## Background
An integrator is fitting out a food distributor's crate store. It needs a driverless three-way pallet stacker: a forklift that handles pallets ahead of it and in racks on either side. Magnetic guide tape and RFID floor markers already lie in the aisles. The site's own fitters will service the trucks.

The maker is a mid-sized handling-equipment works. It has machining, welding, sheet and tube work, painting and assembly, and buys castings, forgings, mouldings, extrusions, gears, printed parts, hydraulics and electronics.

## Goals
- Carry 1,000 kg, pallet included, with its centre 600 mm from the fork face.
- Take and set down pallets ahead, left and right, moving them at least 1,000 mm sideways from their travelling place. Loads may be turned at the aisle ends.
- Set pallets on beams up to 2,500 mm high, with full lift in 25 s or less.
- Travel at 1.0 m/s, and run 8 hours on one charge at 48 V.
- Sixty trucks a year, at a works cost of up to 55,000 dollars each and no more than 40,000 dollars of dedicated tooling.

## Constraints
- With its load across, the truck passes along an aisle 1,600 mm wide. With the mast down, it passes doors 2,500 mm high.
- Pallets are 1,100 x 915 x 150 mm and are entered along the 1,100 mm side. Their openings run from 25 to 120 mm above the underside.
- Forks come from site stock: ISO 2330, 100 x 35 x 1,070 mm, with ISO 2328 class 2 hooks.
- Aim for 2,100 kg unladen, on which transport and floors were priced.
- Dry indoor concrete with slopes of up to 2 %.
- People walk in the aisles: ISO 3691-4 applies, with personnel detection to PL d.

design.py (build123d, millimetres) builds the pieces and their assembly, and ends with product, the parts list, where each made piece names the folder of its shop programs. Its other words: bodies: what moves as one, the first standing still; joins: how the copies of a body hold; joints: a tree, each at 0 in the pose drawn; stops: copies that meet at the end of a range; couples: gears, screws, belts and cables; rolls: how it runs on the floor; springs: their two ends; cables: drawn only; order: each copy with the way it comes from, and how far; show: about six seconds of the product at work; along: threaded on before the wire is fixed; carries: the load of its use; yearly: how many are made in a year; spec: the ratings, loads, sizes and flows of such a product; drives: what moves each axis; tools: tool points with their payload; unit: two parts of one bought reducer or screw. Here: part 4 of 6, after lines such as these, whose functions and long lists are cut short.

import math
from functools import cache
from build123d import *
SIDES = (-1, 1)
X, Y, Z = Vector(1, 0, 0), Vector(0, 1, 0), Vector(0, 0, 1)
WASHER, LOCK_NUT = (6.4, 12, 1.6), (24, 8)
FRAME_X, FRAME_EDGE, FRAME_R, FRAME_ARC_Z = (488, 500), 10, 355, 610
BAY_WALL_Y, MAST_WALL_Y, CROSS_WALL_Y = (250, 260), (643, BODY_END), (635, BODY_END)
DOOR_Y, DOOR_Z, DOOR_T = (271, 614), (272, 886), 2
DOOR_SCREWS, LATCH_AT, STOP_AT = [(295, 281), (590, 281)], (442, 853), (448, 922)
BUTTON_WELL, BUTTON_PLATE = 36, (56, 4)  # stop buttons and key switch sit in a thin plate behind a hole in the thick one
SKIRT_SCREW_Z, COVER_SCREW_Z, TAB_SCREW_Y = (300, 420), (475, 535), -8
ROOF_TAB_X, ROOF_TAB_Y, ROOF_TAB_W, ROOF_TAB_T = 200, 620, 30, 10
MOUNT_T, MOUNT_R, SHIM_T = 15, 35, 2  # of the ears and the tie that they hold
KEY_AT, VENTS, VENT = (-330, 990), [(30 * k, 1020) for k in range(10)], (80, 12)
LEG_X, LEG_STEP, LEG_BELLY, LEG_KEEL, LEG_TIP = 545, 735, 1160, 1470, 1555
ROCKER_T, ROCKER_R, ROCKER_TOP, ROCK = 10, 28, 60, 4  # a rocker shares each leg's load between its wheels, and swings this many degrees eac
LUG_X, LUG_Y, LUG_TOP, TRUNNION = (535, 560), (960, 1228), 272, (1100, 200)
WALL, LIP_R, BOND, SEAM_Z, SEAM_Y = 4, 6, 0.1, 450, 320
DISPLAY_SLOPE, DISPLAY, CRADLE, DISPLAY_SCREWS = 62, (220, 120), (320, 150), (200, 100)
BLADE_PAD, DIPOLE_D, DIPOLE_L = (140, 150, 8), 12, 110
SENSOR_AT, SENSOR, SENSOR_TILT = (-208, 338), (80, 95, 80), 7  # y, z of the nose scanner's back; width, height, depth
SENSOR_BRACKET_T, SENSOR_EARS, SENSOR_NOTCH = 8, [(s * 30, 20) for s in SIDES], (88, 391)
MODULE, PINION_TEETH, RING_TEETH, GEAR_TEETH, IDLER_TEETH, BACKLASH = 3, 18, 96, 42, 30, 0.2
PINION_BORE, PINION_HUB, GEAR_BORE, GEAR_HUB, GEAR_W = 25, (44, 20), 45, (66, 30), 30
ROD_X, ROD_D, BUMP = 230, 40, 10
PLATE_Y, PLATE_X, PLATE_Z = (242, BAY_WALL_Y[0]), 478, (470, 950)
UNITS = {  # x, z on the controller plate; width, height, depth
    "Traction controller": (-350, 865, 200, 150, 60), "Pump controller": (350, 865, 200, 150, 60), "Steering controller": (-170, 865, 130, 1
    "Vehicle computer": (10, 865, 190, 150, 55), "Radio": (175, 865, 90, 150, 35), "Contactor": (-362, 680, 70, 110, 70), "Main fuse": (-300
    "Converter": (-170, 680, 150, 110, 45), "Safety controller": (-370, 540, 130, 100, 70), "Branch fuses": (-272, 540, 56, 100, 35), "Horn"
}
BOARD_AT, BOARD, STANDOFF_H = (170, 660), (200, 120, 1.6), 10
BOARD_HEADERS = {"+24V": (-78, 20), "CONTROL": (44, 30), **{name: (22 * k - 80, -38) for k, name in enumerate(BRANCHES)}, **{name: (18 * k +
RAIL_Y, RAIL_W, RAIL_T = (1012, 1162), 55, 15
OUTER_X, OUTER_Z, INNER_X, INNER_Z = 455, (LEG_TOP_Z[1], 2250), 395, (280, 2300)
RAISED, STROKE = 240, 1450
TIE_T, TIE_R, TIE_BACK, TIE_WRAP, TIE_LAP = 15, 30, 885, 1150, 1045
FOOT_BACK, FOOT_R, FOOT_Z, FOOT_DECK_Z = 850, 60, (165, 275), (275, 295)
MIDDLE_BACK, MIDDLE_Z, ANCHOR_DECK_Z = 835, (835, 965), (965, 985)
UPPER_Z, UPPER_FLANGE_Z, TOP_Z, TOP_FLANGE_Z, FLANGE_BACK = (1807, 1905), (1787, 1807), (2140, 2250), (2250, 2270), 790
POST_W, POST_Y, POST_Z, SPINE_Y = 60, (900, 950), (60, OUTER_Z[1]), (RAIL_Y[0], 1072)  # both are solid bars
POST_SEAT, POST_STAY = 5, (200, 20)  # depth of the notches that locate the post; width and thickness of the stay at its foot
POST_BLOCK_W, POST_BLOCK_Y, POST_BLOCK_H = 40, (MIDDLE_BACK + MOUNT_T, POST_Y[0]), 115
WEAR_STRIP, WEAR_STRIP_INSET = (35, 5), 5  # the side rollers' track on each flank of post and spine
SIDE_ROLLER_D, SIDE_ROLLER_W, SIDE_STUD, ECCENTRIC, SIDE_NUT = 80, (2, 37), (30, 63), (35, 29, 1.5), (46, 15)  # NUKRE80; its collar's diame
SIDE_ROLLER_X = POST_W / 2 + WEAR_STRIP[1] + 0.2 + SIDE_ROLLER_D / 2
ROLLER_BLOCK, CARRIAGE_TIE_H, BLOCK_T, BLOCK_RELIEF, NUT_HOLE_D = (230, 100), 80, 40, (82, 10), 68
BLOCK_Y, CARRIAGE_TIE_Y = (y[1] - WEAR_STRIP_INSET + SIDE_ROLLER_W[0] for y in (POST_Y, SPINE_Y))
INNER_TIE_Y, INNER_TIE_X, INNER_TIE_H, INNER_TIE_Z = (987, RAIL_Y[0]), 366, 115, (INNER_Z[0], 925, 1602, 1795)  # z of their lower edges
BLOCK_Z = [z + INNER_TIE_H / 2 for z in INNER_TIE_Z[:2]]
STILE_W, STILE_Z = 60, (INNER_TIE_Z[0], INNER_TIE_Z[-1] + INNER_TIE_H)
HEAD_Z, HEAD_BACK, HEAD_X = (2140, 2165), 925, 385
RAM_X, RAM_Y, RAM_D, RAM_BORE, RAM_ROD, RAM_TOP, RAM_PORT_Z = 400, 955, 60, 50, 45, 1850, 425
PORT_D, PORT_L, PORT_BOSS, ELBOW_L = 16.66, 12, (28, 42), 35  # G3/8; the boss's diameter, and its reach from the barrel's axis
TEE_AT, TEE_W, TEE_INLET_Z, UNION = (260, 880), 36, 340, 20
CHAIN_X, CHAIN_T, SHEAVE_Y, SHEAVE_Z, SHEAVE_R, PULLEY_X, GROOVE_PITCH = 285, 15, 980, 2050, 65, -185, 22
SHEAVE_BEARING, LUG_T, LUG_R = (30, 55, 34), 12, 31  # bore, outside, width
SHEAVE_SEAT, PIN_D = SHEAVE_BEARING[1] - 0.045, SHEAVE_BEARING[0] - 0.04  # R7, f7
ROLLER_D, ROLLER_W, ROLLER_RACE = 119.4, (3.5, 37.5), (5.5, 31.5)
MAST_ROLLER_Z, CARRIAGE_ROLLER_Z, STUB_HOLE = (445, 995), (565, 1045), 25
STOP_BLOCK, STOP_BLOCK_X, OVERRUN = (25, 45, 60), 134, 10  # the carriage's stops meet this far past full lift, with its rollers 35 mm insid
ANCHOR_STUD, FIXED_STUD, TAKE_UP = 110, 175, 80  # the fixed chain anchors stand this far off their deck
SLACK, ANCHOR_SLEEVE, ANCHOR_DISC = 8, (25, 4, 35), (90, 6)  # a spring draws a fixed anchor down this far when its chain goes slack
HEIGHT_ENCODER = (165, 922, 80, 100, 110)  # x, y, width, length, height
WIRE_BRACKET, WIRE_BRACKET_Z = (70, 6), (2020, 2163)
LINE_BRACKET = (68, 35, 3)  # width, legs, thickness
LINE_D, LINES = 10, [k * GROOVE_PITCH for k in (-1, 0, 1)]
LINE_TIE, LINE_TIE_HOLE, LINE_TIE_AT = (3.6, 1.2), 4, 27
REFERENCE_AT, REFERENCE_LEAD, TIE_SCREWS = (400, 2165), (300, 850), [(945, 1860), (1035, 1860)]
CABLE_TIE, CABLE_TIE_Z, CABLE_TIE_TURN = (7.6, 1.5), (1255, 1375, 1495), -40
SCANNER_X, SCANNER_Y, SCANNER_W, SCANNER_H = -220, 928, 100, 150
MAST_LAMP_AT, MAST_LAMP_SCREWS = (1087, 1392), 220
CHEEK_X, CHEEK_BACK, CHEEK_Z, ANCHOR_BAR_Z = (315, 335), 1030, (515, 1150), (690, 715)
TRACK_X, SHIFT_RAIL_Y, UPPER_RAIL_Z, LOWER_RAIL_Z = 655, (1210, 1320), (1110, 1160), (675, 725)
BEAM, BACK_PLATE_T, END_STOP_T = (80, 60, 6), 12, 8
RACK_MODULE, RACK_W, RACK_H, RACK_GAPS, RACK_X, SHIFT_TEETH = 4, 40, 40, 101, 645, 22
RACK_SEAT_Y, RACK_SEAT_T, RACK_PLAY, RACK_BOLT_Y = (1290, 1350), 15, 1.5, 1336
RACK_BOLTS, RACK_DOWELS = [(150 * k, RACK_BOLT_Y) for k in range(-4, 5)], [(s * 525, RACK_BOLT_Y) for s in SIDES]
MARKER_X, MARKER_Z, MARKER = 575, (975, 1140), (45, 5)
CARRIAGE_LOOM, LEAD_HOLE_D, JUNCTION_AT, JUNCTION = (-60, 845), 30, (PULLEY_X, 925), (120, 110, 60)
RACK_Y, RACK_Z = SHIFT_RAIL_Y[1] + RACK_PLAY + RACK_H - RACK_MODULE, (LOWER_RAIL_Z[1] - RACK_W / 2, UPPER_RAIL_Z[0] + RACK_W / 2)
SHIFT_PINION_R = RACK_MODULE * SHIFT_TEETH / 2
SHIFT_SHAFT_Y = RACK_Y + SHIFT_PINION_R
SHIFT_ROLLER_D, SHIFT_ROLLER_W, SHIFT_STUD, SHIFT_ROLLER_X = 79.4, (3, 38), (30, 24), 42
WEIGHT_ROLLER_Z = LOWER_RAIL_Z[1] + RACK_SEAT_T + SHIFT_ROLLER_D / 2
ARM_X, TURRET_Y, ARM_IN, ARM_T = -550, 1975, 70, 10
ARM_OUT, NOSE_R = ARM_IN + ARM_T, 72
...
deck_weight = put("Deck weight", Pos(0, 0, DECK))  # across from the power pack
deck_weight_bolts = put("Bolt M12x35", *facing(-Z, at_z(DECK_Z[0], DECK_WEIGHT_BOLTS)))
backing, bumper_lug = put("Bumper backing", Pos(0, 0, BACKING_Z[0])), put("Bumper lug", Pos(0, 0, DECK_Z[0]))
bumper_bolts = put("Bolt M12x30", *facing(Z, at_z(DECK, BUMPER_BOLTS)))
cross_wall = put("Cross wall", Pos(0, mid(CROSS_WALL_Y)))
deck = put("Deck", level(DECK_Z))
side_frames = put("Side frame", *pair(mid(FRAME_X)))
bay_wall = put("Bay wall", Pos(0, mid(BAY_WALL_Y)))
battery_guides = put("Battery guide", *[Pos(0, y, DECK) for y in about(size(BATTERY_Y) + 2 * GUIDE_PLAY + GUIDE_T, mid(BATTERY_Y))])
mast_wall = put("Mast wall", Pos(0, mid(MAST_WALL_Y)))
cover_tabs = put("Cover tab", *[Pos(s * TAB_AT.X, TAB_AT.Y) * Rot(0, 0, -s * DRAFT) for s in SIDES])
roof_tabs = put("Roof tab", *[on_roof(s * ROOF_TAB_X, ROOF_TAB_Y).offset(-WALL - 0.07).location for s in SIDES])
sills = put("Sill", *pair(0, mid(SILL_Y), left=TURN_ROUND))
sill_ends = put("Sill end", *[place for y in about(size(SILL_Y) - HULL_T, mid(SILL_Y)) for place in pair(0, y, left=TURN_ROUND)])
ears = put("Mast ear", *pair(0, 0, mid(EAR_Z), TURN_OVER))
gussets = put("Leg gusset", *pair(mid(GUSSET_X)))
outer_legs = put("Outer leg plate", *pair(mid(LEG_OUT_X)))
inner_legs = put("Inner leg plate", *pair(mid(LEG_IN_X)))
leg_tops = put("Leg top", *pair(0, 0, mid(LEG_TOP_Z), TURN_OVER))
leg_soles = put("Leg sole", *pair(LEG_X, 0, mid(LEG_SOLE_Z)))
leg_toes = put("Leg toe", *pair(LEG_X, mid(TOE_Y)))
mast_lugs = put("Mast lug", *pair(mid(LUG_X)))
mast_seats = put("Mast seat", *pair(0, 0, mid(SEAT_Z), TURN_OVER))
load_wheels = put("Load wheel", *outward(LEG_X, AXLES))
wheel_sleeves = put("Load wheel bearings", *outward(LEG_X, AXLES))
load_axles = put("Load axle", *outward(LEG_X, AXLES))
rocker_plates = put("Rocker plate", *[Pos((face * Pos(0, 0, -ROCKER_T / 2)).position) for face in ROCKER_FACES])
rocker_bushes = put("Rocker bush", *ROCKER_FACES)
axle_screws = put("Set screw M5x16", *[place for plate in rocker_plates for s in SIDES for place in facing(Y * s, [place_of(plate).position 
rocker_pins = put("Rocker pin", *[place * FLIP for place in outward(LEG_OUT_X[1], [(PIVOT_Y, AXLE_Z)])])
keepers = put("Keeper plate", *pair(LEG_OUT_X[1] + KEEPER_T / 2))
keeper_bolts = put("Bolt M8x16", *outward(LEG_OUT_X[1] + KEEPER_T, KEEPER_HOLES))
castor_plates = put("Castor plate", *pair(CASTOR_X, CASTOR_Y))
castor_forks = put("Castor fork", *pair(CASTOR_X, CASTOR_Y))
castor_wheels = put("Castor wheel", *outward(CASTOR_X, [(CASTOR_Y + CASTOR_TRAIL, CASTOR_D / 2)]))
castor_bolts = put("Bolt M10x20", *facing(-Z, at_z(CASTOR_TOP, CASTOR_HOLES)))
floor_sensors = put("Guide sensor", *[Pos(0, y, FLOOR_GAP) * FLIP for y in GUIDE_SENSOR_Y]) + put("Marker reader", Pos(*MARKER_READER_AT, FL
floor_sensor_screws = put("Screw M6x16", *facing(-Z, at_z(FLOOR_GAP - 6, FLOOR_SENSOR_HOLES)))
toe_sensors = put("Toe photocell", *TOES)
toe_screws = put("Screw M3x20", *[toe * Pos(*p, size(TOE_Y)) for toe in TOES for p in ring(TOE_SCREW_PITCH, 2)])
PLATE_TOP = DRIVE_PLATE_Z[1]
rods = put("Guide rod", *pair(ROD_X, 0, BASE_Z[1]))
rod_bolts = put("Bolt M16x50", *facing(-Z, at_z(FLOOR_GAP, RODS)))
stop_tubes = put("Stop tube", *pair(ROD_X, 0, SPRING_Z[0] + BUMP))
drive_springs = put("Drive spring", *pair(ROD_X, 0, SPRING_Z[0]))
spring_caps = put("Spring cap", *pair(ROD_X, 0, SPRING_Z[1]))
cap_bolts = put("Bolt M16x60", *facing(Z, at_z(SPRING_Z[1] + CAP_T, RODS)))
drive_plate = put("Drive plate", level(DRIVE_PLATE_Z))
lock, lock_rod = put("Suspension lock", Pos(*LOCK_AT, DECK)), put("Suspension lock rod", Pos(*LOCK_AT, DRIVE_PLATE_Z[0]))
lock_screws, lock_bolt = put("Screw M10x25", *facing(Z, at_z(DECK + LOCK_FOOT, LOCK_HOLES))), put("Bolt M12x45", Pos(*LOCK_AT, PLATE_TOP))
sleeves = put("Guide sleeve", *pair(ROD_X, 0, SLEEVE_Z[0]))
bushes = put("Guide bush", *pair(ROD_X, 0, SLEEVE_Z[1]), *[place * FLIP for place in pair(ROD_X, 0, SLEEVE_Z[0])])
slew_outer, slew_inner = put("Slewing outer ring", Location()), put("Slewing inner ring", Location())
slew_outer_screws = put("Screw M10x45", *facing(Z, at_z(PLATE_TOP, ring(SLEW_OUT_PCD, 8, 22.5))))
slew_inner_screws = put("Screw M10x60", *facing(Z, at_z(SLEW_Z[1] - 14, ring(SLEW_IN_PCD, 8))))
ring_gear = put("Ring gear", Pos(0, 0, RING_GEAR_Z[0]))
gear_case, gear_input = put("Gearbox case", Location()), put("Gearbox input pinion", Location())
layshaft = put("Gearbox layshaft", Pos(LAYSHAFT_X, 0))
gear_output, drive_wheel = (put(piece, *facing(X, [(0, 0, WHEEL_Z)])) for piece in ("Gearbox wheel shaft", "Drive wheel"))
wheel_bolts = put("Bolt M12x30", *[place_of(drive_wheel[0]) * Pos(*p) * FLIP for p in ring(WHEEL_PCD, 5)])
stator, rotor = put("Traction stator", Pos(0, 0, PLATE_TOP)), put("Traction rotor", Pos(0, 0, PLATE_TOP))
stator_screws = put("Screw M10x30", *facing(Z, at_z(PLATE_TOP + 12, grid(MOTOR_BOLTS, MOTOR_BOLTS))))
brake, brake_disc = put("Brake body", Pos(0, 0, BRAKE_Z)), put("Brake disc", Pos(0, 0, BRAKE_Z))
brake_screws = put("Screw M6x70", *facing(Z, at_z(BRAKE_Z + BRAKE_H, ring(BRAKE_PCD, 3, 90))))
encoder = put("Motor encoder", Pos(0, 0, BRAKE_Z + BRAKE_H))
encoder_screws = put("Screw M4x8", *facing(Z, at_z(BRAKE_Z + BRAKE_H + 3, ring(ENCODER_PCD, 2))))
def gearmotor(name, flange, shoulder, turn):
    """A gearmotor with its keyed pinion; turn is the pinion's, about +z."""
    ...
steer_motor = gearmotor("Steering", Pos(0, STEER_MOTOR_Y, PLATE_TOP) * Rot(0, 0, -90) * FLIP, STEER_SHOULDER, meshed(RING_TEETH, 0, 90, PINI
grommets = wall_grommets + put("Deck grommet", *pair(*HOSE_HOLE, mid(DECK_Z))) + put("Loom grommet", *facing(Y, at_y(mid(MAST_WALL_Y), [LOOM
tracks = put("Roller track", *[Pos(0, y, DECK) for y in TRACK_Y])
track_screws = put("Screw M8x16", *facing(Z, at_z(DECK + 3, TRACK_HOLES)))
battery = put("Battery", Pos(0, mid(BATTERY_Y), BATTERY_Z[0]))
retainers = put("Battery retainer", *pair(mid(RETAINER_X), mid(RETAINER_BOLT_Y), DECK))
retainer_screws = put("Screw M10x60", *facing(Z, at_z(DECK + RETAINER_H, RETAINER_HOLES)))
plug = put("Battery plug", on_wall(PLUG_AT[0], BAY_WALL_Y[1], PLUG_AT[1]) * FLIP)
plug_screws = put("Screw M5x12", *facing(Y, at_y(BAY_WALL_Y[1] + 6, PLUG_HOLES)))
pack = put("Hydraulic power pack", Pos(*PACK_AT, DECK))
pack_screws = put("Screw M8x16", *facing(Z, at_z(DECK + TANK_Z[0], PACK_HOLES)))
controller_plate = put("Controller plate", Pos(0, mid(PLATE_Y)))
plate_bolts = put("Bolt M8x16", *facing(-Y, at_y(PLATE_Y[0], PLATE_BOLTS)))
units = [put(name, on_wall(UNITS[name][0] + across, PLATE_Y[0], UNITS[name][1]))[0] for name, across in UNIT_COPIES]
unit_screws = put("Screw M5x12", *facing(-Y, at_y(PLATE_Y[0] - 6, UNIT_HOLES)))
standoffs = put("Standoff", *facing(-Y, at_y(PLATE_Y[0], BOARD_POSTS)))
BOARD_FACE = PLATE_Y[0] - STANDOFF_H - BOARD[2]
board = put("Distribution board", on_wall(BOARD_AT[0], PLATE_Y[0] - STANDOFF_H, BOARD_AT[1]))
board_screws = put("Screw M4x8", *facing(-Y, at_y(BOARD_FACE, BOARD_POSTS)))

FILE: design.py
# Covers
doors = put("Battery door", *pair(FRAME_X[1] + DOOR_T / 2))
door_screws = put("Button screw M6x10", *outward(FRAME_X[1] + DOOR_T, DOOR_SCREWS)) + put("Door latch", *outward(FRAME_X[1] + DOOR_T, [LATCH_AT]))
STOPS = [*[Plane(origin=(s * FRAME_X[0], *STOP_AT), x_dir=Y * s, z_dir=X * s).location for s in SIDES], Pos(ARM_X, ARM_STOP_Y, ARM_TOP + LID_T)]
KEY_PLACE = Plane(origin=(KEY_AT[0], MAST_WALL_Y[0], KEY_AT[1]), x_dir=-X, z_dir=Y).location
button_plates = put("Button plate", *STOPS[:2], KEY_PLACE)
stop_bodies, stop_heads, stop_contacts = (put(f"Stop button {part}", *STOPS) for part in ("body", "head", "contacts"))
button_nuts = put("Stop button nut", *[place * FLIP * Pos(0, 0, sheet) for place, sheet in zip(STOPS, (BUTTON_PLATE[1], BUTTON_PLATE[1], LID_T))])
key_switch = [put(f"Key switch {part}", KEY_PLACE)[0] for part in ("body", "key", "contacts")] + put("Key switch nut", KEY_PLACE * FLIP * Pos(0, 0, BUTTON_PLATE[1]))
left_stop, right_stop, arm_stop = (list(parts) for parts in zip(stop_bodies, stop_heads, stop_contacts, button_nuts))
bumper, strip = put("Bumper", Location()), put("Bumper contact strip", Location())
skirt, drive_cover, top_cover = (put(piece, Location()) for piece in ("Skirt", "Drive cover", "Top cover"))
hood, bezel = put("Hood", HOOD_PLANE.location), put("Panel bezel", PANEL_PLANE.location)
skirt_screws, cover_screws = (with_washers(*[on_flank(s, z) for s in SIDES for z in levels]) for levels in (SKIRT_SCREW_Z, COVER_SCREW_Z))
roof_screws = with_washers(*[on_roof(s * ROOF_TAB_X, ROOF_TAB_Y) for s in SIDES])
SENSOR_PLACE = Plane(origin=(0, *SENSOR_AT), x_dir=X, z_dir=(-Y).rotate(Axis.X, SENSOR_TILT)).location
obstacle_sensor, sensor_bracket = put("Obstacle sensor", SENSOR_PLACE), put("Sensor bracket", SENSOR_PLACE)
obstacle_screws = put("Screw M5x16", *[SENSOR_PLACE * Pos(*p, -SENSOR_BRACKET_T) * FLIP for p in SENSOR_EARS])
blade, dipole, blade_pad = (put(piece, BLADE_PLACE) for piece in ("Blade aerial", "Dipole", "Aerial pad"))
blade_screws = put("Long tapping screw", *[place * Pos(0, 0, -WALL - BLADE_PAD[2]) * FLIP for place in BLADE_SCREWS])
cradle, display = put("Display cradle", CRADLE_PLACE), put("Touch panel", CRADLE_PLACE)
display_screws = put("Tapping screw", *[CRADLE_PLACE * Pos(x, y, 4) for x, y in grid(*DISPLAY_SCREWS)])
lenses = put("Left lamp lens", lamp_plane(-1).location) + put("Right lamp lens", lamp_plane(1).location)
leds = put("LED module", *[lamp_plane(s).location for s in SIDES])

# Outer mast
outer_rails = put("Outer rail", *[Pos(s * OUTER_X, mid(RAIL_Y), OUTER_Z[0]) * Rot(0, 0, 90 * s) for s in SIDES])
foot_tie, middle_tie = put("Foot tie", level(FOOT_Z)), put("Middle tie", level(MIDDLE_Z))
upper_tie, top_tie = put("Upper tie", level(UPPER_Z)), put("Top tie", level(TOP_Z))
foot_deck, anchor_deck = put("Foot deck", level(FOOT_DECK_Z)), put("Anchor deck", level(ANCHOR_DECK_Z))
upper_flange, top_flange = put("Upper flange", level(UPPER_FLANGE_Z)), put("Top flange", level(TOP_FLANGE_Z))
post, post_stay = put("Centre post", Pos(0, mid(POST_Y))), put("Post stay", Pos(0, 0, FOOT_Z[0] + POST_STAY[1]))
post_block = put("Post block", Pos(0, mid(POST_BLOCK_Y), ANCHOR_DECK_Z[0] - POST_BLOCK_H / 2))
outer_tracks = put("Outer track", *pair((POST_W + WEAR_STRIP[1]) / 2, POST_Y[1] - WEAR_STRIP_INSET))
bosses = put("Trunnion boss", *outward(OUTER_X, [TRUNNION]))
mast_shims = put("Mast shim", *pair(LUG_X[0] - SHIM_T / 2, *TRUNNION))
trunnion_bolts = put("Bolt M20x55", *outward(LUG_X[1], [TRUNNION]))
ear_bolts = put("Bolt M12x30", *facing(-Y, at_y(MIDDLE_BACK - MOUNT_T, EAR_BOLTS)))
barrels = put("Lift cylinder barrel", *pair(RAM_X, RAM_Y, FOOT_DECK_Z[1]))
barrel_bolts = put("Bolt M12x35", *facing(-Z, at_z(FOOT_DECK_Z[0], RAMS)))
elbows = put("Pipe elbow", *[Plane(origin=(s * RAM_X, RAM_Y - PORT_BOSS[1], RAM_PORT_Z), x_dir=X * -s, z_dir=-Y).location for s in SIDES])
DISC_Z = ANCHOR_DECK_Z[0] - ANCHOR_SLEEVE[2]
fixed_anchors = put("Long chain anchor", *[Pos(*p, ANCHOR_DECK_Z[1] + TAKE_UP) for p in FIXED_ANCHORS])
stop_nuts = put("Anchor nut", *[Pos(*p, ANCHOR_DECK_Z[1] + SLACK) for p in FIXED_ANCHORS])
anchor_sleeves, slack_springs, anchor_discs = (put(piece, *[Pos(*p, DISC_Z) for p in FIXED_ANCHORS]) for piece in ("Anchor sleeve", "Slack spring", "Anchor disc"))
lock_nuts = put("Lock nut", *[Pos(*p, DISC_Z - ANCHOR_DISC[1]) * FLIP for p in FIXED_ANCHORS])
fixed_anchor_nuts = put("Anchor nut", *[place_of(nut) * Pos(0, 0, LOCK_NUT[1]) for nut in lock_nuts])
slack_switches = put("Slack chain switch", *[Pos(*p, ANCHOR_DECK_Z[1]) for p in SLACK_SWITCHES])  # each sees its disc only while the chain is taut
MAST_LAMPS = [Plane(origin=(s * OUTER_X, *MAST_LAMP_AT), x_dir=Y, z_dir=X * s).location for s in SIDES]
mast_lamps, mast_lenses = put("Mast lamp", *MAST_LAMPS), put("Mast lamp lens", *MAST_LAMPS)
mast_lamp_screws = put("Screw M6x16", *outward(OUTER_X + 6, ring(MAST_LAMP_SCREWS, 2, 90, MAST_LAMP_AT)))
height_encoder = put("Height encoder", Pos(*HEIGHT_ENCODER[:2], ANCHOR_DECK_Z[1]))
height_screws = put("Screw M5x12", *facing(Z, at_z(ANCHOR_DECK_Z[1] + 6, unit_ears(*HEIGHT_ENCODER[2:4], HEIGHT_ENCODER[:2]))))
reference_cell = put("Photocell", *facing(Y, at_y(POST_Y[0], [REFERENCE_AT])))  # the mast head passes it, which checks the height encoder
gland = put("Cable gland", Pos(*REFERENCE_LEAD, UPPER_FLANGE_Z[0]) * FLIP)
cable_ties = put("Cable tie", *[Pos(*RAMS[1], z) * Rot(0, 0, CABLE_TIE_TURN) for z in CABLE_TIE_Z])
tie_screws = put("Button screw M8x10", *outward(OUTER_X + TIE_T, TIE_SCREWS))
line_bracket = put("Line bracket", Plane(origin=(PULLEY_X, LINE_BRACKET_Y, UPPER_FLANGE_Z[0]), x_dir=Y, z_dir=-X).location)
line_screws = put("Button screw M6x12", *facing(-Z, at_z(UPPER_FLANGE_Z[0] - LINE_BRACKET[2], LINE_HOLES)))
oil_tee, load_scanner = put("Oil tee", Pos(*TEE_AT, FOOT_DECK_Z[1])), put("Load scanner", Pos(SCANNER_X, SCANNER_Y, FOOT_DECK_Z[0]))
foot_deck_screws = put("Screw M6x16", *facing(Z, at_z(FOOT_DECK_Z[1] + 6, TEE_HOLES)), *facing(-Z, at_z(FOOT_DECK_Z[0] - 6, SCANNER_HOLES)))

# Inner mast; the first four hubs and rollers are its own, the others the carriage's
inner_rails = put("Inner rail", *[Pos(s * INNER_X, mid(RAIL_Y), INNER_Z[0]) * Rot(0, 0, 90 * s) for s in SIDES])
inner_ties = [put("Roller tie" if k < 2 else "Inner tie", Pos(0, mid(INNER_TIE_Y), z))[0] for k, z in enumerate(INNER_TIE_Z)]
roller_blocks = put("Roller block", *[Pos(0, BLOCK_Y, z) for z in BLOCK_Z])
stiles = put("Inner stile", *pair(INNER_TIE_X - STILE_W / 2, mid(INNER_TIE_Y)))
head_tie = put("Head tie", Pos(0, mid(INNER_TIE_Y), HEAD_Z[1]))
spine = put("Inner spine", Pos(0, mid(SPINE_Y)))
inner_tracks = put("Inner track", *pair((POST_W + WEAR_STRIP[1]) / 2, SPINE_Y[1] - WEAR_STRIP_INSET))
mast_stops = put("Stop block", *pair(STOP_BLOCK_X, INNER_TIE_Y[1] + STOP_BLOCK[1] / 2, CARRIAGE_ROLLER_Z[0] + STOP_BLOCK[2] + STROKE - RAISED + OVERRUN))
mast_head = put("Mast head", level(HEAD_Z))
wire_bracket = put("Wire bracket", Pos(0, HEAD_BACK))
wire_screws = put("Screw M6x16", *facing(-Y, at_y(HEAD_BACK - WIRE_BRACKET[1], WIRE_HOLES)))
lift_rods = put("Lift cylinder rod", *pair(RAM_X, RAM_Y, HEAD_Z[0]))
lift_rod_bolts = put("Bolt M12x45", *facing(Z, at_z(HEAD_Z[1], RAMS)))
HUBS = outward(INNER_X, [(mid(RAIL_Y), z) for z in MAST_ROLLER_Z]) + outward(CHEEK_X[1], [(mid(RAIL_Y), z) for z in CARRIAGE_ROLLER_Z])
hubs, roller_races, rollers = (put(piece, *HUBS) for piece in ("Mast roller hub", "Mast roller inner ring", "Mast roller"))
SIDE_ROLLERS = [Plane(origin=(s * SIDE_ROLLER_X, y, z + ECCENTRIC[2]), x_dir=Z, z_dir=-Y).location
                for y, levels in ((BLOCK_Y, BLOCK_Z), (CARRIAGE_TIE_Y, CARRIAGE_ROLLER_Z)) for z in levels for s in SIDES]
side_studs, side_rollers = put("Side roller stud", *SIDE_ROLLERS), put("Side roller", *SIDE_ROLLERS)
side_nuts = put("Side roller nut", *[place * Pos(0, 0, -BLOCK_T) * FLIP for place in SIDE_ROLLERS])
roller_clips = put("Circlip 65", *[place * Pos(0, 0, ROLLER_RACE[1] + 0.05) for place in HUBS])
SHEAVES = outward(CHAIN_X, [(SHEAVE_Y, SHEAVE_Z)])
PULLEY_PLACE = facing(X, [(PULLEY_X, SHEAVE_Y, SHEAVE_Z)])[0]
HANGERS = [*[(place, SHEAVE_GRIP) for place in SHEAVES], (PULLEY_PLACE, PULLEY_GRIP)]
sheave_lugs = put("Sheave lug", *[Pos(place.position + X * (s * (grip - LUG_T) / 2)) for place, grip in HANGERS for s in SIDES])
sheaves = put("Chain sheave", *SHEAVES) + put("Cable pulley", PULLEY_PLACE)
PINS = [place * Pos(0, 0, grip / 2) * FLIP for place, grip in HANGERS]
sheave_pins = put("Sheave pin", *PINS[:2]) + put("Pulley pin", PINS[2])
sheave_clips = put("Circlip 30", *[pin * Pos(0, 0, grip + 0.05) for pin, (_, grip) in zip(PINS, HANGERS)])
pin_screws = put("Set screw M6x16", *facing(-Y, [place_of(lug).position - Y * (PIN_D / 2 + 16) for lug in sheave_lugs]))
RACES = [*SHEAVES, *[PULLEY_PLACE * Pos(0, 0, z) for z in about(SHEAVE_BEARING[2])], Pos(ARM_X, IDLER_Y, GEAR_Z + GEAR_W / 2)]  # the last is the idler's
inner_races, outer_races = put("Sheave bearing inner ring", *RACES), put("Sheave bearing outer ring", *RACES)

# Carriage
cheeks = put("Carriage cheek", *pair(mid(CHEEK_X)))
anchor_bar = put("Anchor bar", level(ANCHOR_BAR_Z))
carriage_ties = put("Carriage tie", *[Pos(0, CARRIAGE_TIE_Y, z) for z in CARRIAGE_ROLLER_Z])
carriage_stops = put("Stop block", *pair(STOP_BLOCK_X, CARRIAGE_TIE_Y - STOP_BLOCK[1] / 2, CARRIAGE_ROLLER_Z[0]))
SHIFT_RAILS = [Pos(0, mid(SHIFT_RAIL_Y), LOWER_RAIL_Z[1]) * FLIP, Pos(0, mid(SHIFT_RAIL_Y), UPPER_RAIL_Z[0])]
shift_rails = put("Shift rail", *SHIFT_RAILS)

beams = put("Carriage beam", *[Pos(0, SHIFT_RAIL_Y[0] + BEAM[0] / 2, z) for z in about(size(BACK_PLATE_Z) + BEAM[1], mid(BACK_PLATE_Z))])
back_plate = put("Carriage back", Pos(0, BACK_PLATE_Y + BACK_PLATE_T / 2))
RACK_FACES = list(zip((LOWER_RAIL_Z[1], UPPER_RAIL_Z[0]), SIDES))  # where each rack lies on its seat, and the way from there to the rack
rack_seats = put("Rack seat", *[Pos(0, 0, z - s * RACK_SEAT_T / 2) for z, s in RACK_FACES])
racks = put("Shift rack", *[Pos(0, RACK_Y, z) for z in RACK_Z])
rack_bolts = put("Bolt M10x55", *[place for z, s in RACK_FACES for place in facing(Z * s, at_z(z + s * RACK_W, RACK_BOLTS))])
rack_dowels = put("Dowel", *[place for z, s in RACK_FACES for place in facing(Z * s, at_z(z - s * RACK_SEAT_T, RACK_DOWELS))])
markers = put("Rail marker", *pair(MARKER_X, SHIFT_RAIL_Y[0]))
marker_screws = put("Button screw M6x12", *facing(-Y, [(x, SHIFT_RAIL_Y[0] - MARKER[1], UPPER_RAIL_Z[0] + RAIL_T / 2) for x in MARKER_HOLES]))
end_stops = put("End stop", *[rail * place for rail in SHIFT_RAILS for place in pair(TRACK_X + END_STOP_T / 2)])
end_stop_screws = put("Screw M8x20", *[rail * place for rail in SHIFT_RAILS for place in outward(TRACK_X + END_STOP_T, END_STOP_HOLES)])
moving_anchors = put("Chain anchor", *pair(CHAIN_X, SHEAVE_Y + SHEAVE_R, ANCHOR_BAR_Z[1]))
moving_anchor_nuts = put("Anchor nut", *[place * FLIP for place in pair(CHAIN_X, SHEAVE_Y + SHEAVE_R, ANCHOR_BAR_Z[0])])
carriage_grommet = put("Carriage grommet", *facing(Y, at_y(BACK_PLATE_Y + BACK_PLATE_T / 2, [CARRIAGE_LOOM])))
carriage_line_bracket = put("Line bracket", Plane(origin=(PULLEY_X, 2 * SHEAVE_Y - LINE_BRACKET_Y, ANCHOR_BAR_Z[1]), x_dir=-Y, z_dir=-X).location)
carriage_line_screws = put("Button screw M6x12", *facing(Z, at_z(ANCHOR_BAR_Z[1] + LINE_BRACKET[2], CARRIAGE_LINE_HOLES)))
line_ties = put("Line tie", *[place_of(bracket) * Plane(origin=(LINE_D / 2, LINE_TIE_AT, z), x_dir=Z, z_dir=Y).location for bracket in line_bracket + carriage_line_bracket for z in LINES])
junction = put("Junction box", on_wall(JUNCTION_AT[0], BACK_PLATE_Y, JUNCTION_AT[1]))
junction_screws = put("Screw M5x12", *facing(-Y, at_y(BACK_PLATE_Y - 6, unit_ears(*JUNCTION[:2], JUNCTION_AT))))

# Turret arm
ARM, TURRET = Pos(ARM_X, 0), Pos(ARM_X, TURRET_Y)
arm_sides = put("Arm side", *[ARM * place for place in pair(ARM_IN + ARM_T / 2)])
arm_nose = put("Arm nose", TURRET * Pos(0, 0, SHELF_Z[0]))
shelf, arm_sole = put("Arm shelf", level(SHELF_Z, ARM_X)), put("Arm sole", level(SOLE_Z, ARM_X))
arm_pads = put("Arm pad", level(LOW_PAD_Z, ARM_X), level(TOP_PAD_Z, ARM_X))
arm_walls = put("Arm front", Pos(ARM_X, ARM_FRONT - ARM_T / 2)) + put("Arm step", Pos(ARM_X, ARM_STEP + ARM_T / 2))
lid_bars = put("Lid bar", *[Pos(ARM_X, y, ARM_TOP - LID_BAR_T / 2) for y in LID_BAR_Y])
lid = put("Arm lid", Pos(ARM_X, 0, ARM_TOP + LID_T / 2))
lid_screws = put("Button screw M6x10", *facing(Z, [(ARM_X + s * LID_SCREW_X, y, ARM_TOP + LID_T) for s in SIDES for y in LID_BAR_Y]))
arm_covers = put("Arm cover", *[ARM * place for place in pair(ARM_OUT + ARM_COVER_T / 2)])
arm_cover_screws = put("Button screw M6x10", *outward(ARM_OUT + ARM_COVER_T, ARM_COVER_SCREWS, ARM_X))
roller_plates = put("Roller plate", Pos(ARM_X, 0, LOW_PAD_Z[0] - ROLLER_PLATE_T / 2), Pos(ARM_X, 0, TOP_PAD_Z[1] + ROLLER_PLATE_T / 2) * TURN_OVER)
pad_bolts = put("Bolt M16x50", *facing(-Z, at_z(LOW_PAD_Z[0] - ROLLER_PLATE_T, PAD_BOLTS, ARM_X)), *facing(Z, at_z(TOP_PAD_Z[1] + ROLLER_PLATE_T, PAD_BOLTS, ARM_X)))
pad_dowels = put("Dowel", *facing(-Z, at_z(LOW_PAD_Z[1], PAD_DOWELS, ARM_X)), *facing(Z, at_z(TOP_PAD_Z[0], PAD_DOWELS, ARM_X)))
SHIFT_ROLLERS = [place for z, way in ((LOW_PAD_Z[0], Z), (TOP_PAD_Z[1], -Z)) for place in facing(way, at_z(z, ring(2 * SHIFT_ROLLER_X, 2, 180, (ARM_X, mid(SHIFT_RAIL_Y)))))]
SHIFT_ROLLERS += facing(-Y, [(ARM_X, BRACKET_Y[0], WEIGHT_ROLLER_Z)])  # the fifth carries the weight
shift_studs, shift_rollers = put("Shift roller stud", *SHIFT_ROLLERS), put("Shift roller", *SHIFT_ROLLERS)
roller_bracket = put("Roller bracket", Pos(ARM_X, mid(BRACKET_Y)))
bracket_shims = put("Bracket shim", *[ARM * place for place in pair(ARM_IN - SHIM_T / 2)])
bracket_bolts = put("Bolt M12x30", *outward(ARM_OUT, BRACKET_BOLTS, ARM_X))
guard = put("Shaft guard", ARM)
guard_screws = put("Button screw M6x10", *outward(ARM_OUT + ARM_COVER_T, GUARD_SCREWS, ARM_X))
arm_grommets = (put("Wall grommet", Pos(ARM_X, SHELF_HOLE_Y, mid(SHELF_Z))) + put("Arm grommet", *facing(Y, [(ARM_X, ARM_FRONT - ARM_T / 2, SENSOR_LEAD_Z)]))
                + put("Guard grommet", ARM * on_wall(ARM_LOOM[0], GUARD_Y[0] + ARM_COVER_T / 2, ARM_LOOM[1])))
SHIFT_TURN = -90 - math.degrees(ARM_X / SHIFT_PINION_R)
SHIFTER = Pos(ARM_X, SHIFT_SHAFT_Y) * Rot(0, 0, SHIFT_TURN)
PINION_ENDS = [SHIFTER * Pos(0, 0, SHIFT_ENDS[0]), SHIFTER * Pos(0, 0, SHIFT_ENDS[1]) * FLIP]
JOURNALS = [SHIFTER * Pos(0, 0, JOURNAL_Z[0]) * FLIP, SHIFTER * Pos(0, 0, JOURNAL_Z[1])]
shift_shaft = put("Shift shaft", SHIFTER)
shift_inner_races, shift_outer_races = put("Shift bearing inner ring", *JOURNALS), put("Shift bearing outer ring", *JOURNALS)
shift_pinions = put("Shift pinion", *PINION_ENDS)
shift_clips = put("Circlip 45", *[end * FLIP * Pos(0, 0, 0.05) for end in PINION_ENDS])
shift_keys = [copy for key in SHIFT_KEYS for copy in keys(SHIFTER, GEAR_BORE, *key)]
shift_gear = put("Spur gear", SHIFTER * Pos(0, 0, GEAR_Z + GEAR_W) * FLIP)
ARM_SHOULDER = GEAR_Z - PINION_HUB[1] - SHELF_Z[0]
IDLER_TURN = meshed(GEAR_TEETH, 0, -90, IDLER_TEETH)
shift_motor = gearmotor("Shift", Pos(ARM_X, SHIFT_MOTOR_Y, SHELF_Z[0]), ARM_SHOULDER, meshed(GEAR_TEETH, SHIFT_TURN, 90, PINION_TEETH))
rotate_motor = gearmotor("Rotate", Pos(ARM_X, ROTATE_MOTOR_Y, SHELF_Z[0]) * TURN_ROUND, ARM_SHOULDER, meshed(IDLER_TEETH, IDLER_TURN, -90, PINION_TEETH))
idler = put("Idler gear", Pos(ARM_X, IDLER_Y, GEAR_Z) * Rot(0, 0, IDLER_TURN))
idler_stub = put("Idler stub", Pos(ARM_X, IDLER_Y, SHELF_Z[1]))
idler_bolt = put("Bolt M16x65", Pos(ARM_X, IDLER_Y, SHELF_Z[1] + IDLER_STUB[-1][1]))
idler_clip = put("Circlip 30", Pos(ARM_X, IDLER_Y, SHELF_Z[1] + IDLER_STUB[4][1] + 0.05))
head_drive = put("Head controller", Pos(ARM_X, HEAD_DRIVE_Y, SHELF_Z[1]))
head_drive_screws = put("Screw M5x12", *facing(Z, at_z(SHELF_Z[1] + 6, HEAD_DRIVE_HOLES, ARM_X)))
foot_plate, foot_shim = put("Foot plate", level(FOOT_PLATE_Z, ARM_X)), put("Foot shim", level((FOOT_PLATE_Z[1], SOLE_Z[0]), ARM_X))
foot_bolts = put("Bolt M16x60", *facing(-Z, at_z(FOOT_PLATE_Z[0], FOOT_BOLTS, ARM_X)))
foot_dowels = put("Dowel", *facing(-Z, at_z(SOLE_Z[1], FOOT_DOWELS, ARM_X)))
CUPS = [TURRET * Pos(0, 0, FOOT_PLATE_Z[1]), TURRET * Pos(0, 0, SHELF_Z[0]) * FLIP]
cups = put("Bearing cup", *CUPS)
taper_cups, taper_cones = (put(piece, *[cup * Pos(0, 0, CUP_FLOOR) for cup in CUPS]) for piece in ("Taper bearing outer ring", "Taper bearing inner ring"))
seals = put("Shaft seal", *[cup * Pos(0, 0, CUP_H - 11) for cup in CUPS])
cup_screws = put("Screw M8x50", *facing(-Z, at_z(FOOT_PLATE_Z[0], CUP_HOLES, ARM_X))) + put("Screw M8x35", *facing(Z, at_z(SHELF_Z[1], CUP_HOLES, ARM_X)))

# Fork carrier and load
turret_shaft = put("Turret shaft", TURRET)
turret_gear = put("Spur gear", TURRET * Pos(0, 0, GEAR_Z))
turret_keys = keys(TURRET, GEAR_BORE, *TURRET_KEY)
turret_clip = put("Circlip 45", TURRET * Pos(0, 0, HUB_TOP + 0.05))
carrier_lugs = put("Carrier lug", *[TURRET * Pos(0, 0, z) for z in CARRIER_LUG_Z])
carrier = put("Fork carrier", TURRET * Pos(mid(CARRIER_X), 0))
forks = put("Fork", *[TURRET * Pos(0, s * FORK_Y) for s in SIDES])
fork_screws = put("Screw M10x35", *[TURRET * Pos(FORK_PIN_X, s * FORK_Y, FORK_TOP) for s in SIDES])
fork_stops = put("Bolt M10x20", *facing(X, [(ARM_X + CARRIER_X[1], TURRET_Y + y, z) for y, z in FORK_STOPS]))  # their heads keep the forks from sliding off
buffers = put("Rotate buffer", *facing(-X, [(ARM_X + CARRIER_X[0], TURRET_Y + y, z) for y, z in BUFFERS]))
pallet_sensors = put("Photocell", *facing(X, [(ARM_X + CARRIER_X[1], TURRET_Y + y, z) for y, z in PALLET_SENSORS]))
LOAD_X = FORK_FACE + FORK_HEEL + 2 + PALLET[0] / 2
LOAD_Y = LEG_TIP + 8 + PALLET[1] / 2 - TURRET_Y
LOAD = TURRET * Pos(LOAD_X, LOAD_Y, FORK_Z + PALLET_DECK)
pallet = put("Pallet", LOAD * Pos(0, 0, -PALLET[2]))
crates = put("Crate stack", *[LOAD * Pos(x, -(CRATE[0] + 1) / 2) for x in about(CRATE[0] + 1)], *[LOAD * Pos(k * (CRATE[1] + 1), (CRATE[1] + 1) / 2) * Rot(0, 0, 90) for k in (-1, 0, 1)])


# ---------------------------------------------------------------- bodies and joints
def axis_of(copy):
    return list(place_of(copy).z_axis.direction)


def spinning(motor):
    return motor["shaft"] + motor["pinion"] + motor["key"] + motor["clip"]


def standing(motor):
    return motor["case"] + motor["screws"]


def half_of(copies, k):
    """The copies of one side; 0 is -x."""
    return copies[k * len(copies) // 2:(k + 1) * len(copies) // 2]


def hinge(moves, on, copy, axis=None, **more):
    return {"name": moves, "type": "hinge", "on": on, "moves": moves, "at": list(place_of(copy).position), "axis": list(axis) if axis else axis_of(copy), **more}


def slide(name, on, moves, at, axis, travel, **more):
    return {"name": name, "type": "slide", "on": on, "moves": moves, "at": list(at), "axis": list(axis), "range": list(travel), **more}


BODIES = {
    "chassis": base,
    **{f"rocker {k + 1}": [copy for parts in (rocker_plates, rocker_bushes, load_axles, wheel_sleeves, axle_screws) for copy in half_of(parts, k)] for k in range(2)},
    "drive plate": drive_plate + sleeves + bushes + slew_outer + slew_outer_screws + stator + stator_screws + brake + brake_screws + encoder + encoder_screws + standing(steer_motor) + lock_rod + lock_bolt,
    "gearbox": gear_case + ring_gear + slew_inner + slew_inner_screws,
    "traction": gear_output + drive_wheel + wheel_bolts,
    "layshaft": layshaft,
    "traction rotor": rotor + gear_input + brake_disc,
    "steering pinion": spinning(steer_motor),
    "inner mast": inner_rails + inner_tracks + stiles + inner_ties + head_tie + spine + mast_head + wire_bracket + wire_screws + lift_rods + lift_rod_bolts
    + hubs[:4] + roller_races[:4] + roller_clips[:4] + sheave_lugs + sheave_pins + sheave_clips + pin_screws + inner_races[:4] + roller_blocks + side_studs[:4] + side_nuts[:4] + mast_stops,
    **{f"anchor {k + 1}": list(parts) for k, parts in enumerate(zip(fixed_anchors, stop_nuts, anchor_sleeves, anchor_discs, lock_nuts, fixed_anchor_nuts))},
    "left sheave": [sheaves[0], outer_races[0]],
    "right sheave": [sheaves[1], outer_races[1]],
    "cable pulley": [sheaves[2], *outer_races[2:4]],
    "carriage": cheeks + anchor_bar + shift_rails + beams + back_plate + racks + end_stops + end_stop_screws + moving_anchors + moving_anchor_nuts + junction + junction_screws
    + rack_seats + rack_bolts + rack_dowels + markers + marker_screws + hubs[4:] + roller_races[4:] + roller_clips[4:] + carriage_grommet + carriage_ties + side_studs[4:] + side_nuts[4:] + carriage_stops
    + carriage_line_bracket + carriage_line_screws + line_ties[3:],
    "arm": arm_sides + arm_nose + shelf + arm_sole + arm_pads + arm_walls + lid_bars + lid + lid_screws + arm_covers + arm_cover_screws + roller_plates + pad_bolts + shift_studs
    + pad_dowels + foot_dowels + shift_outer_races + roller_bracket + bracket_shims + bracket_bolts + guard_screws
    + standing(shift_motor) + standing(rotate_motor) + idler_stub + idler_bolt + idler_clip + inner_races[4:] + head_drive + head_drive_screws
    + guard + arm_grommets + foot_plate + foot_shim + foot_bolts + cups + taper_cups + seals + cup_screws + arm_stop,
    "shift shaft": shift_shaft + shift_pinions + shift_clips + shift_keys + shift_gear + shift_inner_races,
    "shift pinion": spinning(shift_motor),
    "forks": turret_shaft + turret_gear + turret_keys + turret_clip + taper_cones + carrier_lugs + carrier + forks + fork_screws + fork_stops + buffers + pallet_sensors + pallet + crates,
    "idler": idler + outer_races[4:],
    "rotate pinion": spinning(rotate_motor),
}
IDLE = [  # what turns freely: name, the body that carries it, copy
    *[(f"load wheel {k + 1}", f"rocker {k // 2 + 1}", copy) for k, copy in enumerate(load_wheels)],
    *[(f"castor {k + 1}", "chassis", copy) for k, copy in enumerate(castor_forks)],
    *[(f"castor wheel {k + 1}", f"castor {k + 1}", copy) for k, copy in enumerate(castor_wheels)],
    *[(f"mast roller {k + 1}", "inner mast" if k < 4 else "carriage", copy) for k, copy in enumerate(rollers)],
    *[(f"side roller {k + 1}", "inner mast" if k < 4 else "carriage", copy) for k, copy in enumerate(side_rollers)],
    *[(f"shift roller {k + 1}", "arm", copy) for k, copy in enumerate(shift_rollers)],
]
SHIFT_REACH, LIFT_RANGE = TRACK_X - SHIFT_ROLLER_X - SHIFT_ROLLER_D / 2, (-RAISED, STROKE - RAISED)
JOINTS = [
    slide("suspension", "chassis", "drive plate", (0, 0, PLATE_TOP), Z, about(2 * BUMP)),  # the wheel drops only where the floor falls away
    hinge("gearbox", "drive plate", ring_gear[0], name="steer", range=[-90, 90]),
    hinge("traction", "gearbox", drive_wheel[0]),
    hinge("layshaft", "gearbox", layshaft[0]),
    hinge("traction rotor", "drive plate", rotor[0]),
    hinge("steering pinion", "drive plate", steer_motor["shaft"][0], Z),
    slide("lift", "chassis", "inner mast", (0, mid(RAIL_Y), HEAD_Z[0]), Z, LIFT_RANGE),
    slide("carriage", "inner mast", "carriage", (0, mid(RAIL_Y), ANCHOR_BAR_Z[1]), Z, (LIFT_RANGE[0], LIFT_RANGE[1] + OVERRUN)),
    *[slide(f"slack {k + 1}", "chassis", f"anchor {k + 1}", (*p, mid(ANCHOR_DECK_Z)), Z, (-SLACK, 0), holds_by="load") for k, p in enumerate(FIXED_ANCHORS)],
    *[hinge(name, "inner mast", copy, X) for name, copy in zip(("left sheave", "right sheave", "cable pulley"), sheaves)],
    slide("shift", "carriage", "arm", (ARM_X, mid(SHIFT_RAIL_Y), UPPER_RAIL_Z[0]), X, about(2 * SHIFT_REACH, -ARM_X)),
    hinge("shift shaft", "arm", shift_gear[0], Z),
    hinge("shift pinion", "arm", shift_motor["shaft"][0]),
    hinge("forks", "arm", turret_gear[0], name="rotate", range=[0, 180]),
    hinge("idler", "arm", idler[0]),
    hinge("rotate pinion", "arm", rotate_motor["shaft"][0]),
    *[hinge(f"rocker {k + 1}", "chassis", pin, X, range=[-ROCK, ROCK], holds_by="load") for k, pin in enumerate(rocker_pins)],  # they swing only where the floor is uneven
    *[hinge(*idle) for idle in IDLE],
]


def each(kind, firsts, seconds):
    return [[a, b, kind] for a in firsts for b in seconds]


def paired(kind, firsts, seconds):
    return [[a, b, kind] for a, b in zip(firsts, seconds)]


def twice(copies):
    return [copy for copy in copies for _ in SIDES]


# Screws from M10 are class 10.9, and every screw in metal is set with threadlocker
JOINS = [  # all welds are MAG; those of the roller hubs are ground flush in the roller tracks
    *each("weld", base, weights + cross_wall + outer_legs + inner_legs + gussets + sill_ends),
    *each("weld", deck, weights[:4] + cross_wall + side_frames + bay_wall + mast_wall + battery_guides + sensor_bracket), *paired("weld", side_frames + mast_wall, button_plates),
    *each("weld", backing, bumper_lug), *each("weld", drive_plate, sleeves), *paired("weld", spring_caps, stop_tubes),
    *each("weld", side_frames, bay_wall + mast_wall), *each("weld", mast_wall, ears + gussets + roof_tabs), *each("weld", cross_wall, gussets + inner_legs),
    *paired("weld", side_frames, cover_tabs), *paired("weld", sills * 2, sill_ends), *paired("weld", weights[2:4] * 2, sill_ends),
    *[join for plates in (outer_legs, inner_legs) for across in (leg_tops, leg_soles, leg_toes) for join in paired("weld", plates, across)],
    *paired("weld", leg_tops, mast_lugs), *paired("weld", inner_legs, mast_seats), *paired("weld", inner_legs, gussets),
    *each("weld", outer_rails, foot_tie + middle_tie + upper_tie + top_tie + foot_deck + anchor_deck + upper_flange + top_flange), *paired("weld", outer_rails, bosses),
    *paired("weld", foot_tie + middle_tie + upper_tie + top_tie, foot_deck + anchor_deck + upper_flange + top_flange), *each("weld", post, post_stay + foot_deck + anchor_deck + upper_tie + top_tie),
    *each("weld", inner_rails, head_tie + mast_head), *paired("weld", inner_rails, stiles), *each("weld", stiles + spine, inner_ties), *each("weld", head_tie, spine + mast_head), *each("weld", mast_head, sheave_lugs),
    *each("weld", post, outer_tracks), *each("weld", spine, inner_tracks), *each("weld", foot_tie, post_stay), *each("weld", post_block, post + middle_tie + anchor_deck), *paired("weld", inner_ties, roller_blocks),
    *each("weld", cheeks, carriage_ties), *each("weld", inner_ties[-1:], mast_stops), *each("weld", carriage_ties[:1], carriage_stops),
    *paired("weld", twice(inner_rails + cheeks), hubs),
    *each("weld", cheeks, shift_rails + beams + back_plate + anchor_bar), *paired("weld", shift_rails, beams), *each("weld", back_plate, beams), *paired("weld", shift_rails, rack_seats),
    *each("weld", arm_sides, arm_nose + shelf + arm_sole + arm_pads + arm_walls + lid_bars),
    *each("weld", carrier_lugs, turret_shaft + carrier),  # stress-relieved at 600 C; the shaft's seats and seal tracks are ground after welding
    *paired("press", sleeves * 2, bushes), *paired("press", rocker_plates, rocker_bushes), *each("press", shift_shaft, shift_inner_races), *paired("press", twice(rack_seats + arm_pads + arm_sole), rack_dowels + pad_dowels + foot_dowels),
    *paired("press", sheaves + sheaves[2:] + idler, outer_races),
    *paired("press", cups, taper_cups), *paired("press", cups, seals), *each("press", turret_shaft, taper_cones),
    *paired("snap", roller_clips + sheave_clips + idler_clip + turret_clip + shift_clips, hubs + sheave_pins + idler_stub + turret_shaft + 2 * shift_shaft),
    *[[*motor["clip"], *motor["shaft"], "snap"] for motor in (steer_motor, shift_motor, rotate_motor)],
    *each("glue", bumper, backing + strip), *each("glue", hood, drive_cover + bezel + cradle + lenses), *paired("glue", lenses, leds),
    *each("tie", cable_ties, barrels[1:]), *each("tie", line_ties[:3], line_bracket), *each("tie", line_ties[3:], carriage_line_bracket),
    *each("rests", battery, tracks), *each("rests", pallet, forks), *each("rests", crates, pallet),
]


# ---------------------------------------------------------------- order of assembly
def come(copies, way=Z, travel=300):
    return [{"put": [copy], "from": list(way), "travel": travel} for copy in copies]


def together(copies, way=Z, travel=300):
    return [{"put": list(copies), "from": list(way), "travel": travel}]


def by_path(copies, *moves):
    return [{"put": list(copies), "path": [list(move) for move in moves]}]


def from_sides(copies, travel=200, way=X):
    return [step for k, copy in enumerate(copies) for step in come([copy], way * SIDES[k % 2], travel)]


def endwise(*parts, travel=90, sense=1):
    """Each along its own axis; the parts of one bought unit go in together."""
    return [step for unit in zip(*parts) for step in together(unit, Vector(axis_of(unit[0])) * sense, travel)]


def screwed(copies, travel=40):
    ways = {}
    for copy in copies:
        ways.setdefault(tuple(round(v, 6) + 0 for v in axis_of(copy)), []).append(copy)
    return [step for way, names in ways.items() for step in together(names, way, travel)]


def washered(washers, screws):
    return screwed(washers) + screwed(screws)

def through_panel(body, head, contacts, nut):
    return endwise([body], [head]) + screwed([nut]) + endwise([contacts], sense=-1)


def group(name, first, *steps):
    return [{"group": name, "steps": [{"put": list(first)}, *[step for run in steps for step in run]]}]


def motor_group(name, motor):
    return group(name, motor["case"] + motor["shaft"], endwise(motor["key"], travel=20), endwise(motor["pinion"], sense=-1), endwise(motor["clip"]))


def rocker_group(k):
    plates, liners, axles, wheels, races, screws = (half_of(parts, k) for parts in (rocker_plates, rocker_bushes, load_axles, load_wheels, wheel_sleeves, axle_screws))
    return group(f"rocker {k + 1}", plates[:1], come(axles, X), *[together(unit, X) for unit in zip(wheels, races)], come(plates[1:], X), endwise(liners), screwed(screws))


MAST_LIFT = size(OUTER_Z)
ORDER = [
    {"put": base}, *come(cross_wall + inner_legs + gussets + weights + leg_soles + outer_legs + leg_toes + sill_ends + mast_seats + leg_tops + mast_lugs + deck + sills + battery_guides),
    *come(bay_wall + mast_wall + side_frames, Z, 900), *come(ears, Y), *come(cover_tabs + roof_tabs, -Y, 100), *come(sensor_bracket), *endwise(button_plates, sense=-1),
    *come(deck_weight, Z, 800), *screwed(deck_weight_bolts),
    *by_path(toe_sensors, Y * -20, Z * -200), *screwed(toe_screws), *rocker_group(0), *rocker_group(1), *come(["@rocker 1", "@rocker 2"], -Z),
    *endwise(rocker_pins, travel=180, sense=-1), *from_sides(keepers), *screwed(keeper_bolts),
    *[step for unit in zip(castor_plates, castor_forks, castor_wheels) for step in together(unit, -Z)], *screwed(castor_bolts, 260),
    *come(floor_sensors, -Z), *screwed(floor_sensor_screws),
    *endwise(grommets), *come(tracks, Z, 900), *screwed(track_screws), *come(plug, Y, 100), *by_path(plug_screws, Y * 60, Z * 400),
    *come(rods, Z, 500), *screwed(rod_bolts, 60), *together(lock + lock_rod), *screwed(lock_screws), *endwise(obstacle_sensor, travel=60), *screwed(obstacle_screws),
    *motor_group("steering motor", steer_motor), *group("drive plate", drive_plate, come(sleeves), endwise(bushes)),
    *group("drive unit", gear_case + gear_output + layshaft + gear_input, come(drive_wheel, -X), screwed(wheel_bolts), come(ring_gear), together(slew_inner + slew_outer), screwed(slew_inner_screws, 80),
           come(["@drive plate"]), screwed(slew_outer_screws, 60), come(["@steering motor"]), screwed(steer_motor["screws"]), together(stator + rotor), screwed(stator_screws),
           together(brake + brake_disc), screwed(brake_screws, 80), come(encoder), screwed(encoder_screws)),
    *[step for k in range(2) for step in group(f"spring cap {k + 1}", [stop_tubes[k]], come([spring_caps[k]]))],
    *by_path(["@drive unit"], Z * 700), *come(drive_springs + ["@spring cap 1", "@spring cap 2"], Z, 180), *screwed(cap_bolts + lock_bolt, 90),
    *group("controller panel", controller_plate, come(units, -Y, 100), screwed(unit_screws + standoffs), come(board, -Y, 100), screwed(board_screws)),
    *come(pack, Z, 700), *screwed(pack_screws), *come(["@controller panel"], Z, 700), *screwed(plate_bolts),
    *group("carriage", shift_rails[:1], come(beams[:1] + back_plate + beams[1:] + shift_rails[1:]), come(rack_seats, Y), come(cheeks + anchor_bar, -Y), endwise(hubs[4:]),
           come(carriage_ties + carriage_stops, -Y), endwise(side_studs[4:], side_rollers[4:]), screwed(side_nuts[4:6], 300), by_path(side_nuts[6:], Y * 30, Z * 200),
           come(racks, Y), screwed(rack_bolts, 70), screwed(rack_dowels, 70), come(markers, -Y), screwed(marker_screws),
           endwise(roller_races[4:], rollers[4:]), endwise(roller_clips[4:]), endwise(carriage_grommet), come(moving_anchors, Z, 130), screwed(moving_anchor_nuts, 100), come(junction, -Y), screwed(junction_screws),
           come(carriage_line_bracket, -Y), by_path(carriage_line_screws, Z * 60, Y * -300)),
    *[step for k, rings in enumerate((slice(0, 1), slice(1, 2), slice(2, 4))) for step in group(f"sheave {k + 1}", [sheaves[k]], endwise(outer_races[rings], inner_races[rings]))],
    *group("inner mast", stiles[:1], come(inner_ties + stiles[1:], X), come(inner_rails, Y), come(mast_head + head_tie + roller_blocks, -Y), come(spine + mast_stops, Y), from_sides(inner_tracks, 60),
           come(sheave_lugs, -Z, 100), endwise(hubs[:4]), endwise(side_studs[:4], side_rollers[:4]), screwed(side_nuts[:4]),
           endwise(roller_races[:4], rollers[:4]), endwise(roller_clips[:4]), come(["@sheave 1", "@sheave 2", "@sheave 3"], -Y), endwise(sheave_pins, travel=100, sense=-1),
           endwise(sheave_clips, travel=8), screwed(pin_screws), come(wire_bracket, -Y), screwed(wire_screws), come(["@carriage"], -Z, 1000)),
    *[step for k in range(2) for step in group(f"anchor {k + 1}", [fixed_anchors[k]], come([stop_nuts[k]], -Z, 140))],
    *group("post", post, come(post_block, -Y)),
    *group("mast", outer_rails[:1], come(foot_tie, -Y), come(outer_rails[1:], Y), come(middle_tie + upper_tie + top_tie + foot_deck + anchor_deck + upper_flange, -Y), come(post_stay + ["@post"], Y), come(top_flange), endwise(bosses),
           come(outer_tracks, Y), come(oil_tee, Z, 80), come(load_scanner + line_bracket, -Z, 200), by_path(foot_deck_screws[:2], Z * 40, Y * -300), screwed(foot_deck_screws[2:], 200), screwed(line_screws + tie_screws + reference_cell + gland),
           *[together(unit, Z, MAST_LIFT) for unit in zip(barrels, lift_rods)], screwed(barrel_bolts + elbows), come(["@anchor 1", "@anchor 2"] + height_encoder, Z, 110),
           come(anchor_sleeves + slack_springs + anchor_discs, -Z, 90), screwed(lock_nuts), screwed(fixed_anchor_nuts), screwed(slack_switches, 60), by_path(height_screws, Z * 140, Y * -300),
           come(["@inner mast"], Z, MAST_LIFT), screwed(lift_rod_bolts, 60), endwise(mast_lamps, mast_lenses), screwed(mast_lamp_screws), [{"put": [tie], "in_place": "tied"} for tie in cable_ties]),
    *come(["@mast"], Z, 1200), *come(mast_shims, Z, 80), *screwed(trunnion_bolts, 60), *by_path(ear_bolts, Y * -60, Z * 1500), *[{"put": [tie], "in_place": "tied"} for tie in line_ties],
    *group("shift shaft", shift_shaft, endwise(shift_keys[:2]), come(shift_gear), endwise(shift_keys[2:]), endwise(shift_pinions, travel=130, sense=-1), endwise(shift_clips), endwise(shift_inner_races, shift_outer_races)),
    *group("weight roller", roller_bracket, endwise(shift_studs[4:], shift_rollers[4:])),
    *motor_group("shift motor", shift_motor), *motor_group("rotate motor", rotate_motor),
    *group("idler", idler, together(outer_races[4:] + inner_races[4:])), *group("lid", lid, through_panel(*arm_stop)),
    *group("fork carrier", turret_shaft, come(carrier_lugs, Z, 500), come(carrier, X), endwise(seals, travel=150, sense=-1), endwise(taper_cones, travel=150, sense=-1), screwed(pallet_sensors + buffers)),
    *group("arm foot", foot_plate, come(foot_shim + cups[:1]), screwed(cup_screws[:4]), come(taper_cups[:1])),
    *group("arm", arm_sides[:1], come(shelf + arm_sole + arm_pads + arm_walls + lid_bars + arm_sides[1:], X), come(arm_nose, Y), endwise(arm_grommets[:2], travel=40), come(arm_covers[1:], X), screwed(half_of(arm_cover_screws, 1)),
           come(cups[1:], -Z), screwed(cup_screws[4:]), come(taper_cups[1:], -Z), come(["@fork carrier"], -Z, 600), come(["@arm foot"], -Z), screwed(foot_bolts + foot_dowels, 70),
           *[by_path([key], X * 20 * s, Y * 40, Z * 200) for key, s in zip(turret_keys, reversed(SIDES))], by_path(turret_gear, Z * 68, Y * -280, Z * 200), endwise(turret_clip, travel=20),
           come(idler_stub + ["@idler"]), endwise(idler_clip), screwed(idler_bolt, 80),
           by_path(["@rotate motor"], Z * -70, Y * -600), by_path(rotate_motor["screws"], Z * -295, Y * -700), by_path(head_drive, Z * 200), screwed(head_drive_screws),
           by_path(["@shift motor"], Z * -70, Y * -300), by_path(shift_motor["screws"], Z * -295, Y * -400), come(["@shift shaft", "@weight roller"] + bracket_shims, -Y), screwed(bracket_bolts),
           come(guard + arm_grommets[2:], -Y), screwed(guard_screws),
           come(["@lid"]), screwed(lid_screws), come(arm_covers[:1], -X), screwed(half_of(arm_cover_screws, 0))),
    *come(["@arm"], Y),
    *[step for k in range(2) for step in group(f"roller plate {k + 1}", [roller_plates[k]], endwise(shift_studs[2 * k:2 * k + 2], shift_rollers[2 * k:2 * k + 2]))],
    *from_sides(["@roller plate 1", "@roller plate 2"], 100, Z), *screwed(pad_bolts + pad_dowels, 60), *from_sides(end_stops), *screwed(end_stop_screws),
    *by_path(forks[:1], Y * -215, X * 1500), *come(forks[1:], Y), *screwed(fork_screws + fork_stops, 50),
    *come(battery, X, 1100), *[step for k, s in enumerate(SIDES) for step in by_path([retainers[k]], Z * 30, X * s * 200)], *screwed(retainer_screws, 70),
    *from_sides(doors), *screwed(door_screws), *through_panel(*left_stop), *through_panel(*right_stop), *through_panel(*key_switch),
    *group("bumper", backing, come(bumper_lug, Y), come(bumper + strip, -Y, 600)), *come(["@bumper"], -Y, 600), *screwed(bumper_bolts),
    *come(skirt, -Y), *washered(*skirt_screws),
    *group("blade", blade, endwise(dipole, travel=120, sense=-1)),
    *group("top cover", top_cover, come(["@blade"]), endwise(blade_pad, sense=-1), screwed(blade_screws)), *come(["@top cover"]), *washered(*roof_screws),
    *[step for k in range(2) for step in group(f"lamp {k + 1}", [lenses[k]], endwise([leds[k]], sense=-1))],
    *group("drive cover", drive_cover, come(hood + bezel + cradle, HOOD_PLANE.z_dir), endwise(display), screwed(display_screws), *[come([f"@lamp {k + 1}"], axis_of(leds[k])) for k in range(2)]),
    *come(["@drive cover"], HOOD_PLANE.z_dir, 700), *washered(*cover_screws),
    *come(pallet, X, 1200), *come(crates),
]


# ---------------------------------------------------------------- chains, hoses and cables
def cable(d, finish, *runs):
    """Each run is a body and the corners of the way on it; bends have a radius of a little over three diameters."""
    through = []
    for body, *corners in runs:
        points = [Vector(p) for p in corners]
        ways = [(b - a).normalized() for a, b in zip(points, points[1:])]
        stations = [(points[0], ways[0])]
        for p, before, after in zip(points[1:], ways, ways[1:]):
            reach = 3.2 * d * math.tan(math.radians(before.get_angle(after)) / 2)
            stations += [(p - before * reach, before), (p + after * reach, after)]
        through += [[body, list(p), list(way)] for p, way in stations + [(points[-1], ways[-1])]]
    return {"d": d, "finish": finish, "through": through}


def over_sheave(d, finish, x, radius, before, after):
    arc = [["inner mast", [x, SHEAVE_Y - radius * math.cos(a), SHEAVE_Z + radius * math.sin(a)], [0, math.sin(a), math.cos(a)]] for a in (k * math.pi / 4 for k in range(5))]
    return {"d": d, "finish": finish, "through": cable(d, finish, before)["through"] + arc + cable(d, finish, after)["through"]}


def socket(unit, across=0):
    x, z, _, _, depth = UNITS[unit]
    return x + across, PLATE_Y[0] - depth - 12, z


def stud(unit, number):
    x, y, z = socket(unit, (number - 2) * 36)
    return x, y, z - 38


def header(name):
    x, y = BOARD_HEADERS[name]
    return BOARD_AT[0] + x, BOARD_FACE, BOARD_AT[1] + y


def lead(d, finish, start, y, *corners):
    """From a terminal on the controller plate, out to the loom at y, and on."""
    return cable(d, finish, ("chassis", start, (start[0], y, start[2]), *corners))


def patch(d, finish, start, end, y):
    return lead(d, finish, start, y, (end[0], y, end[2]), end)
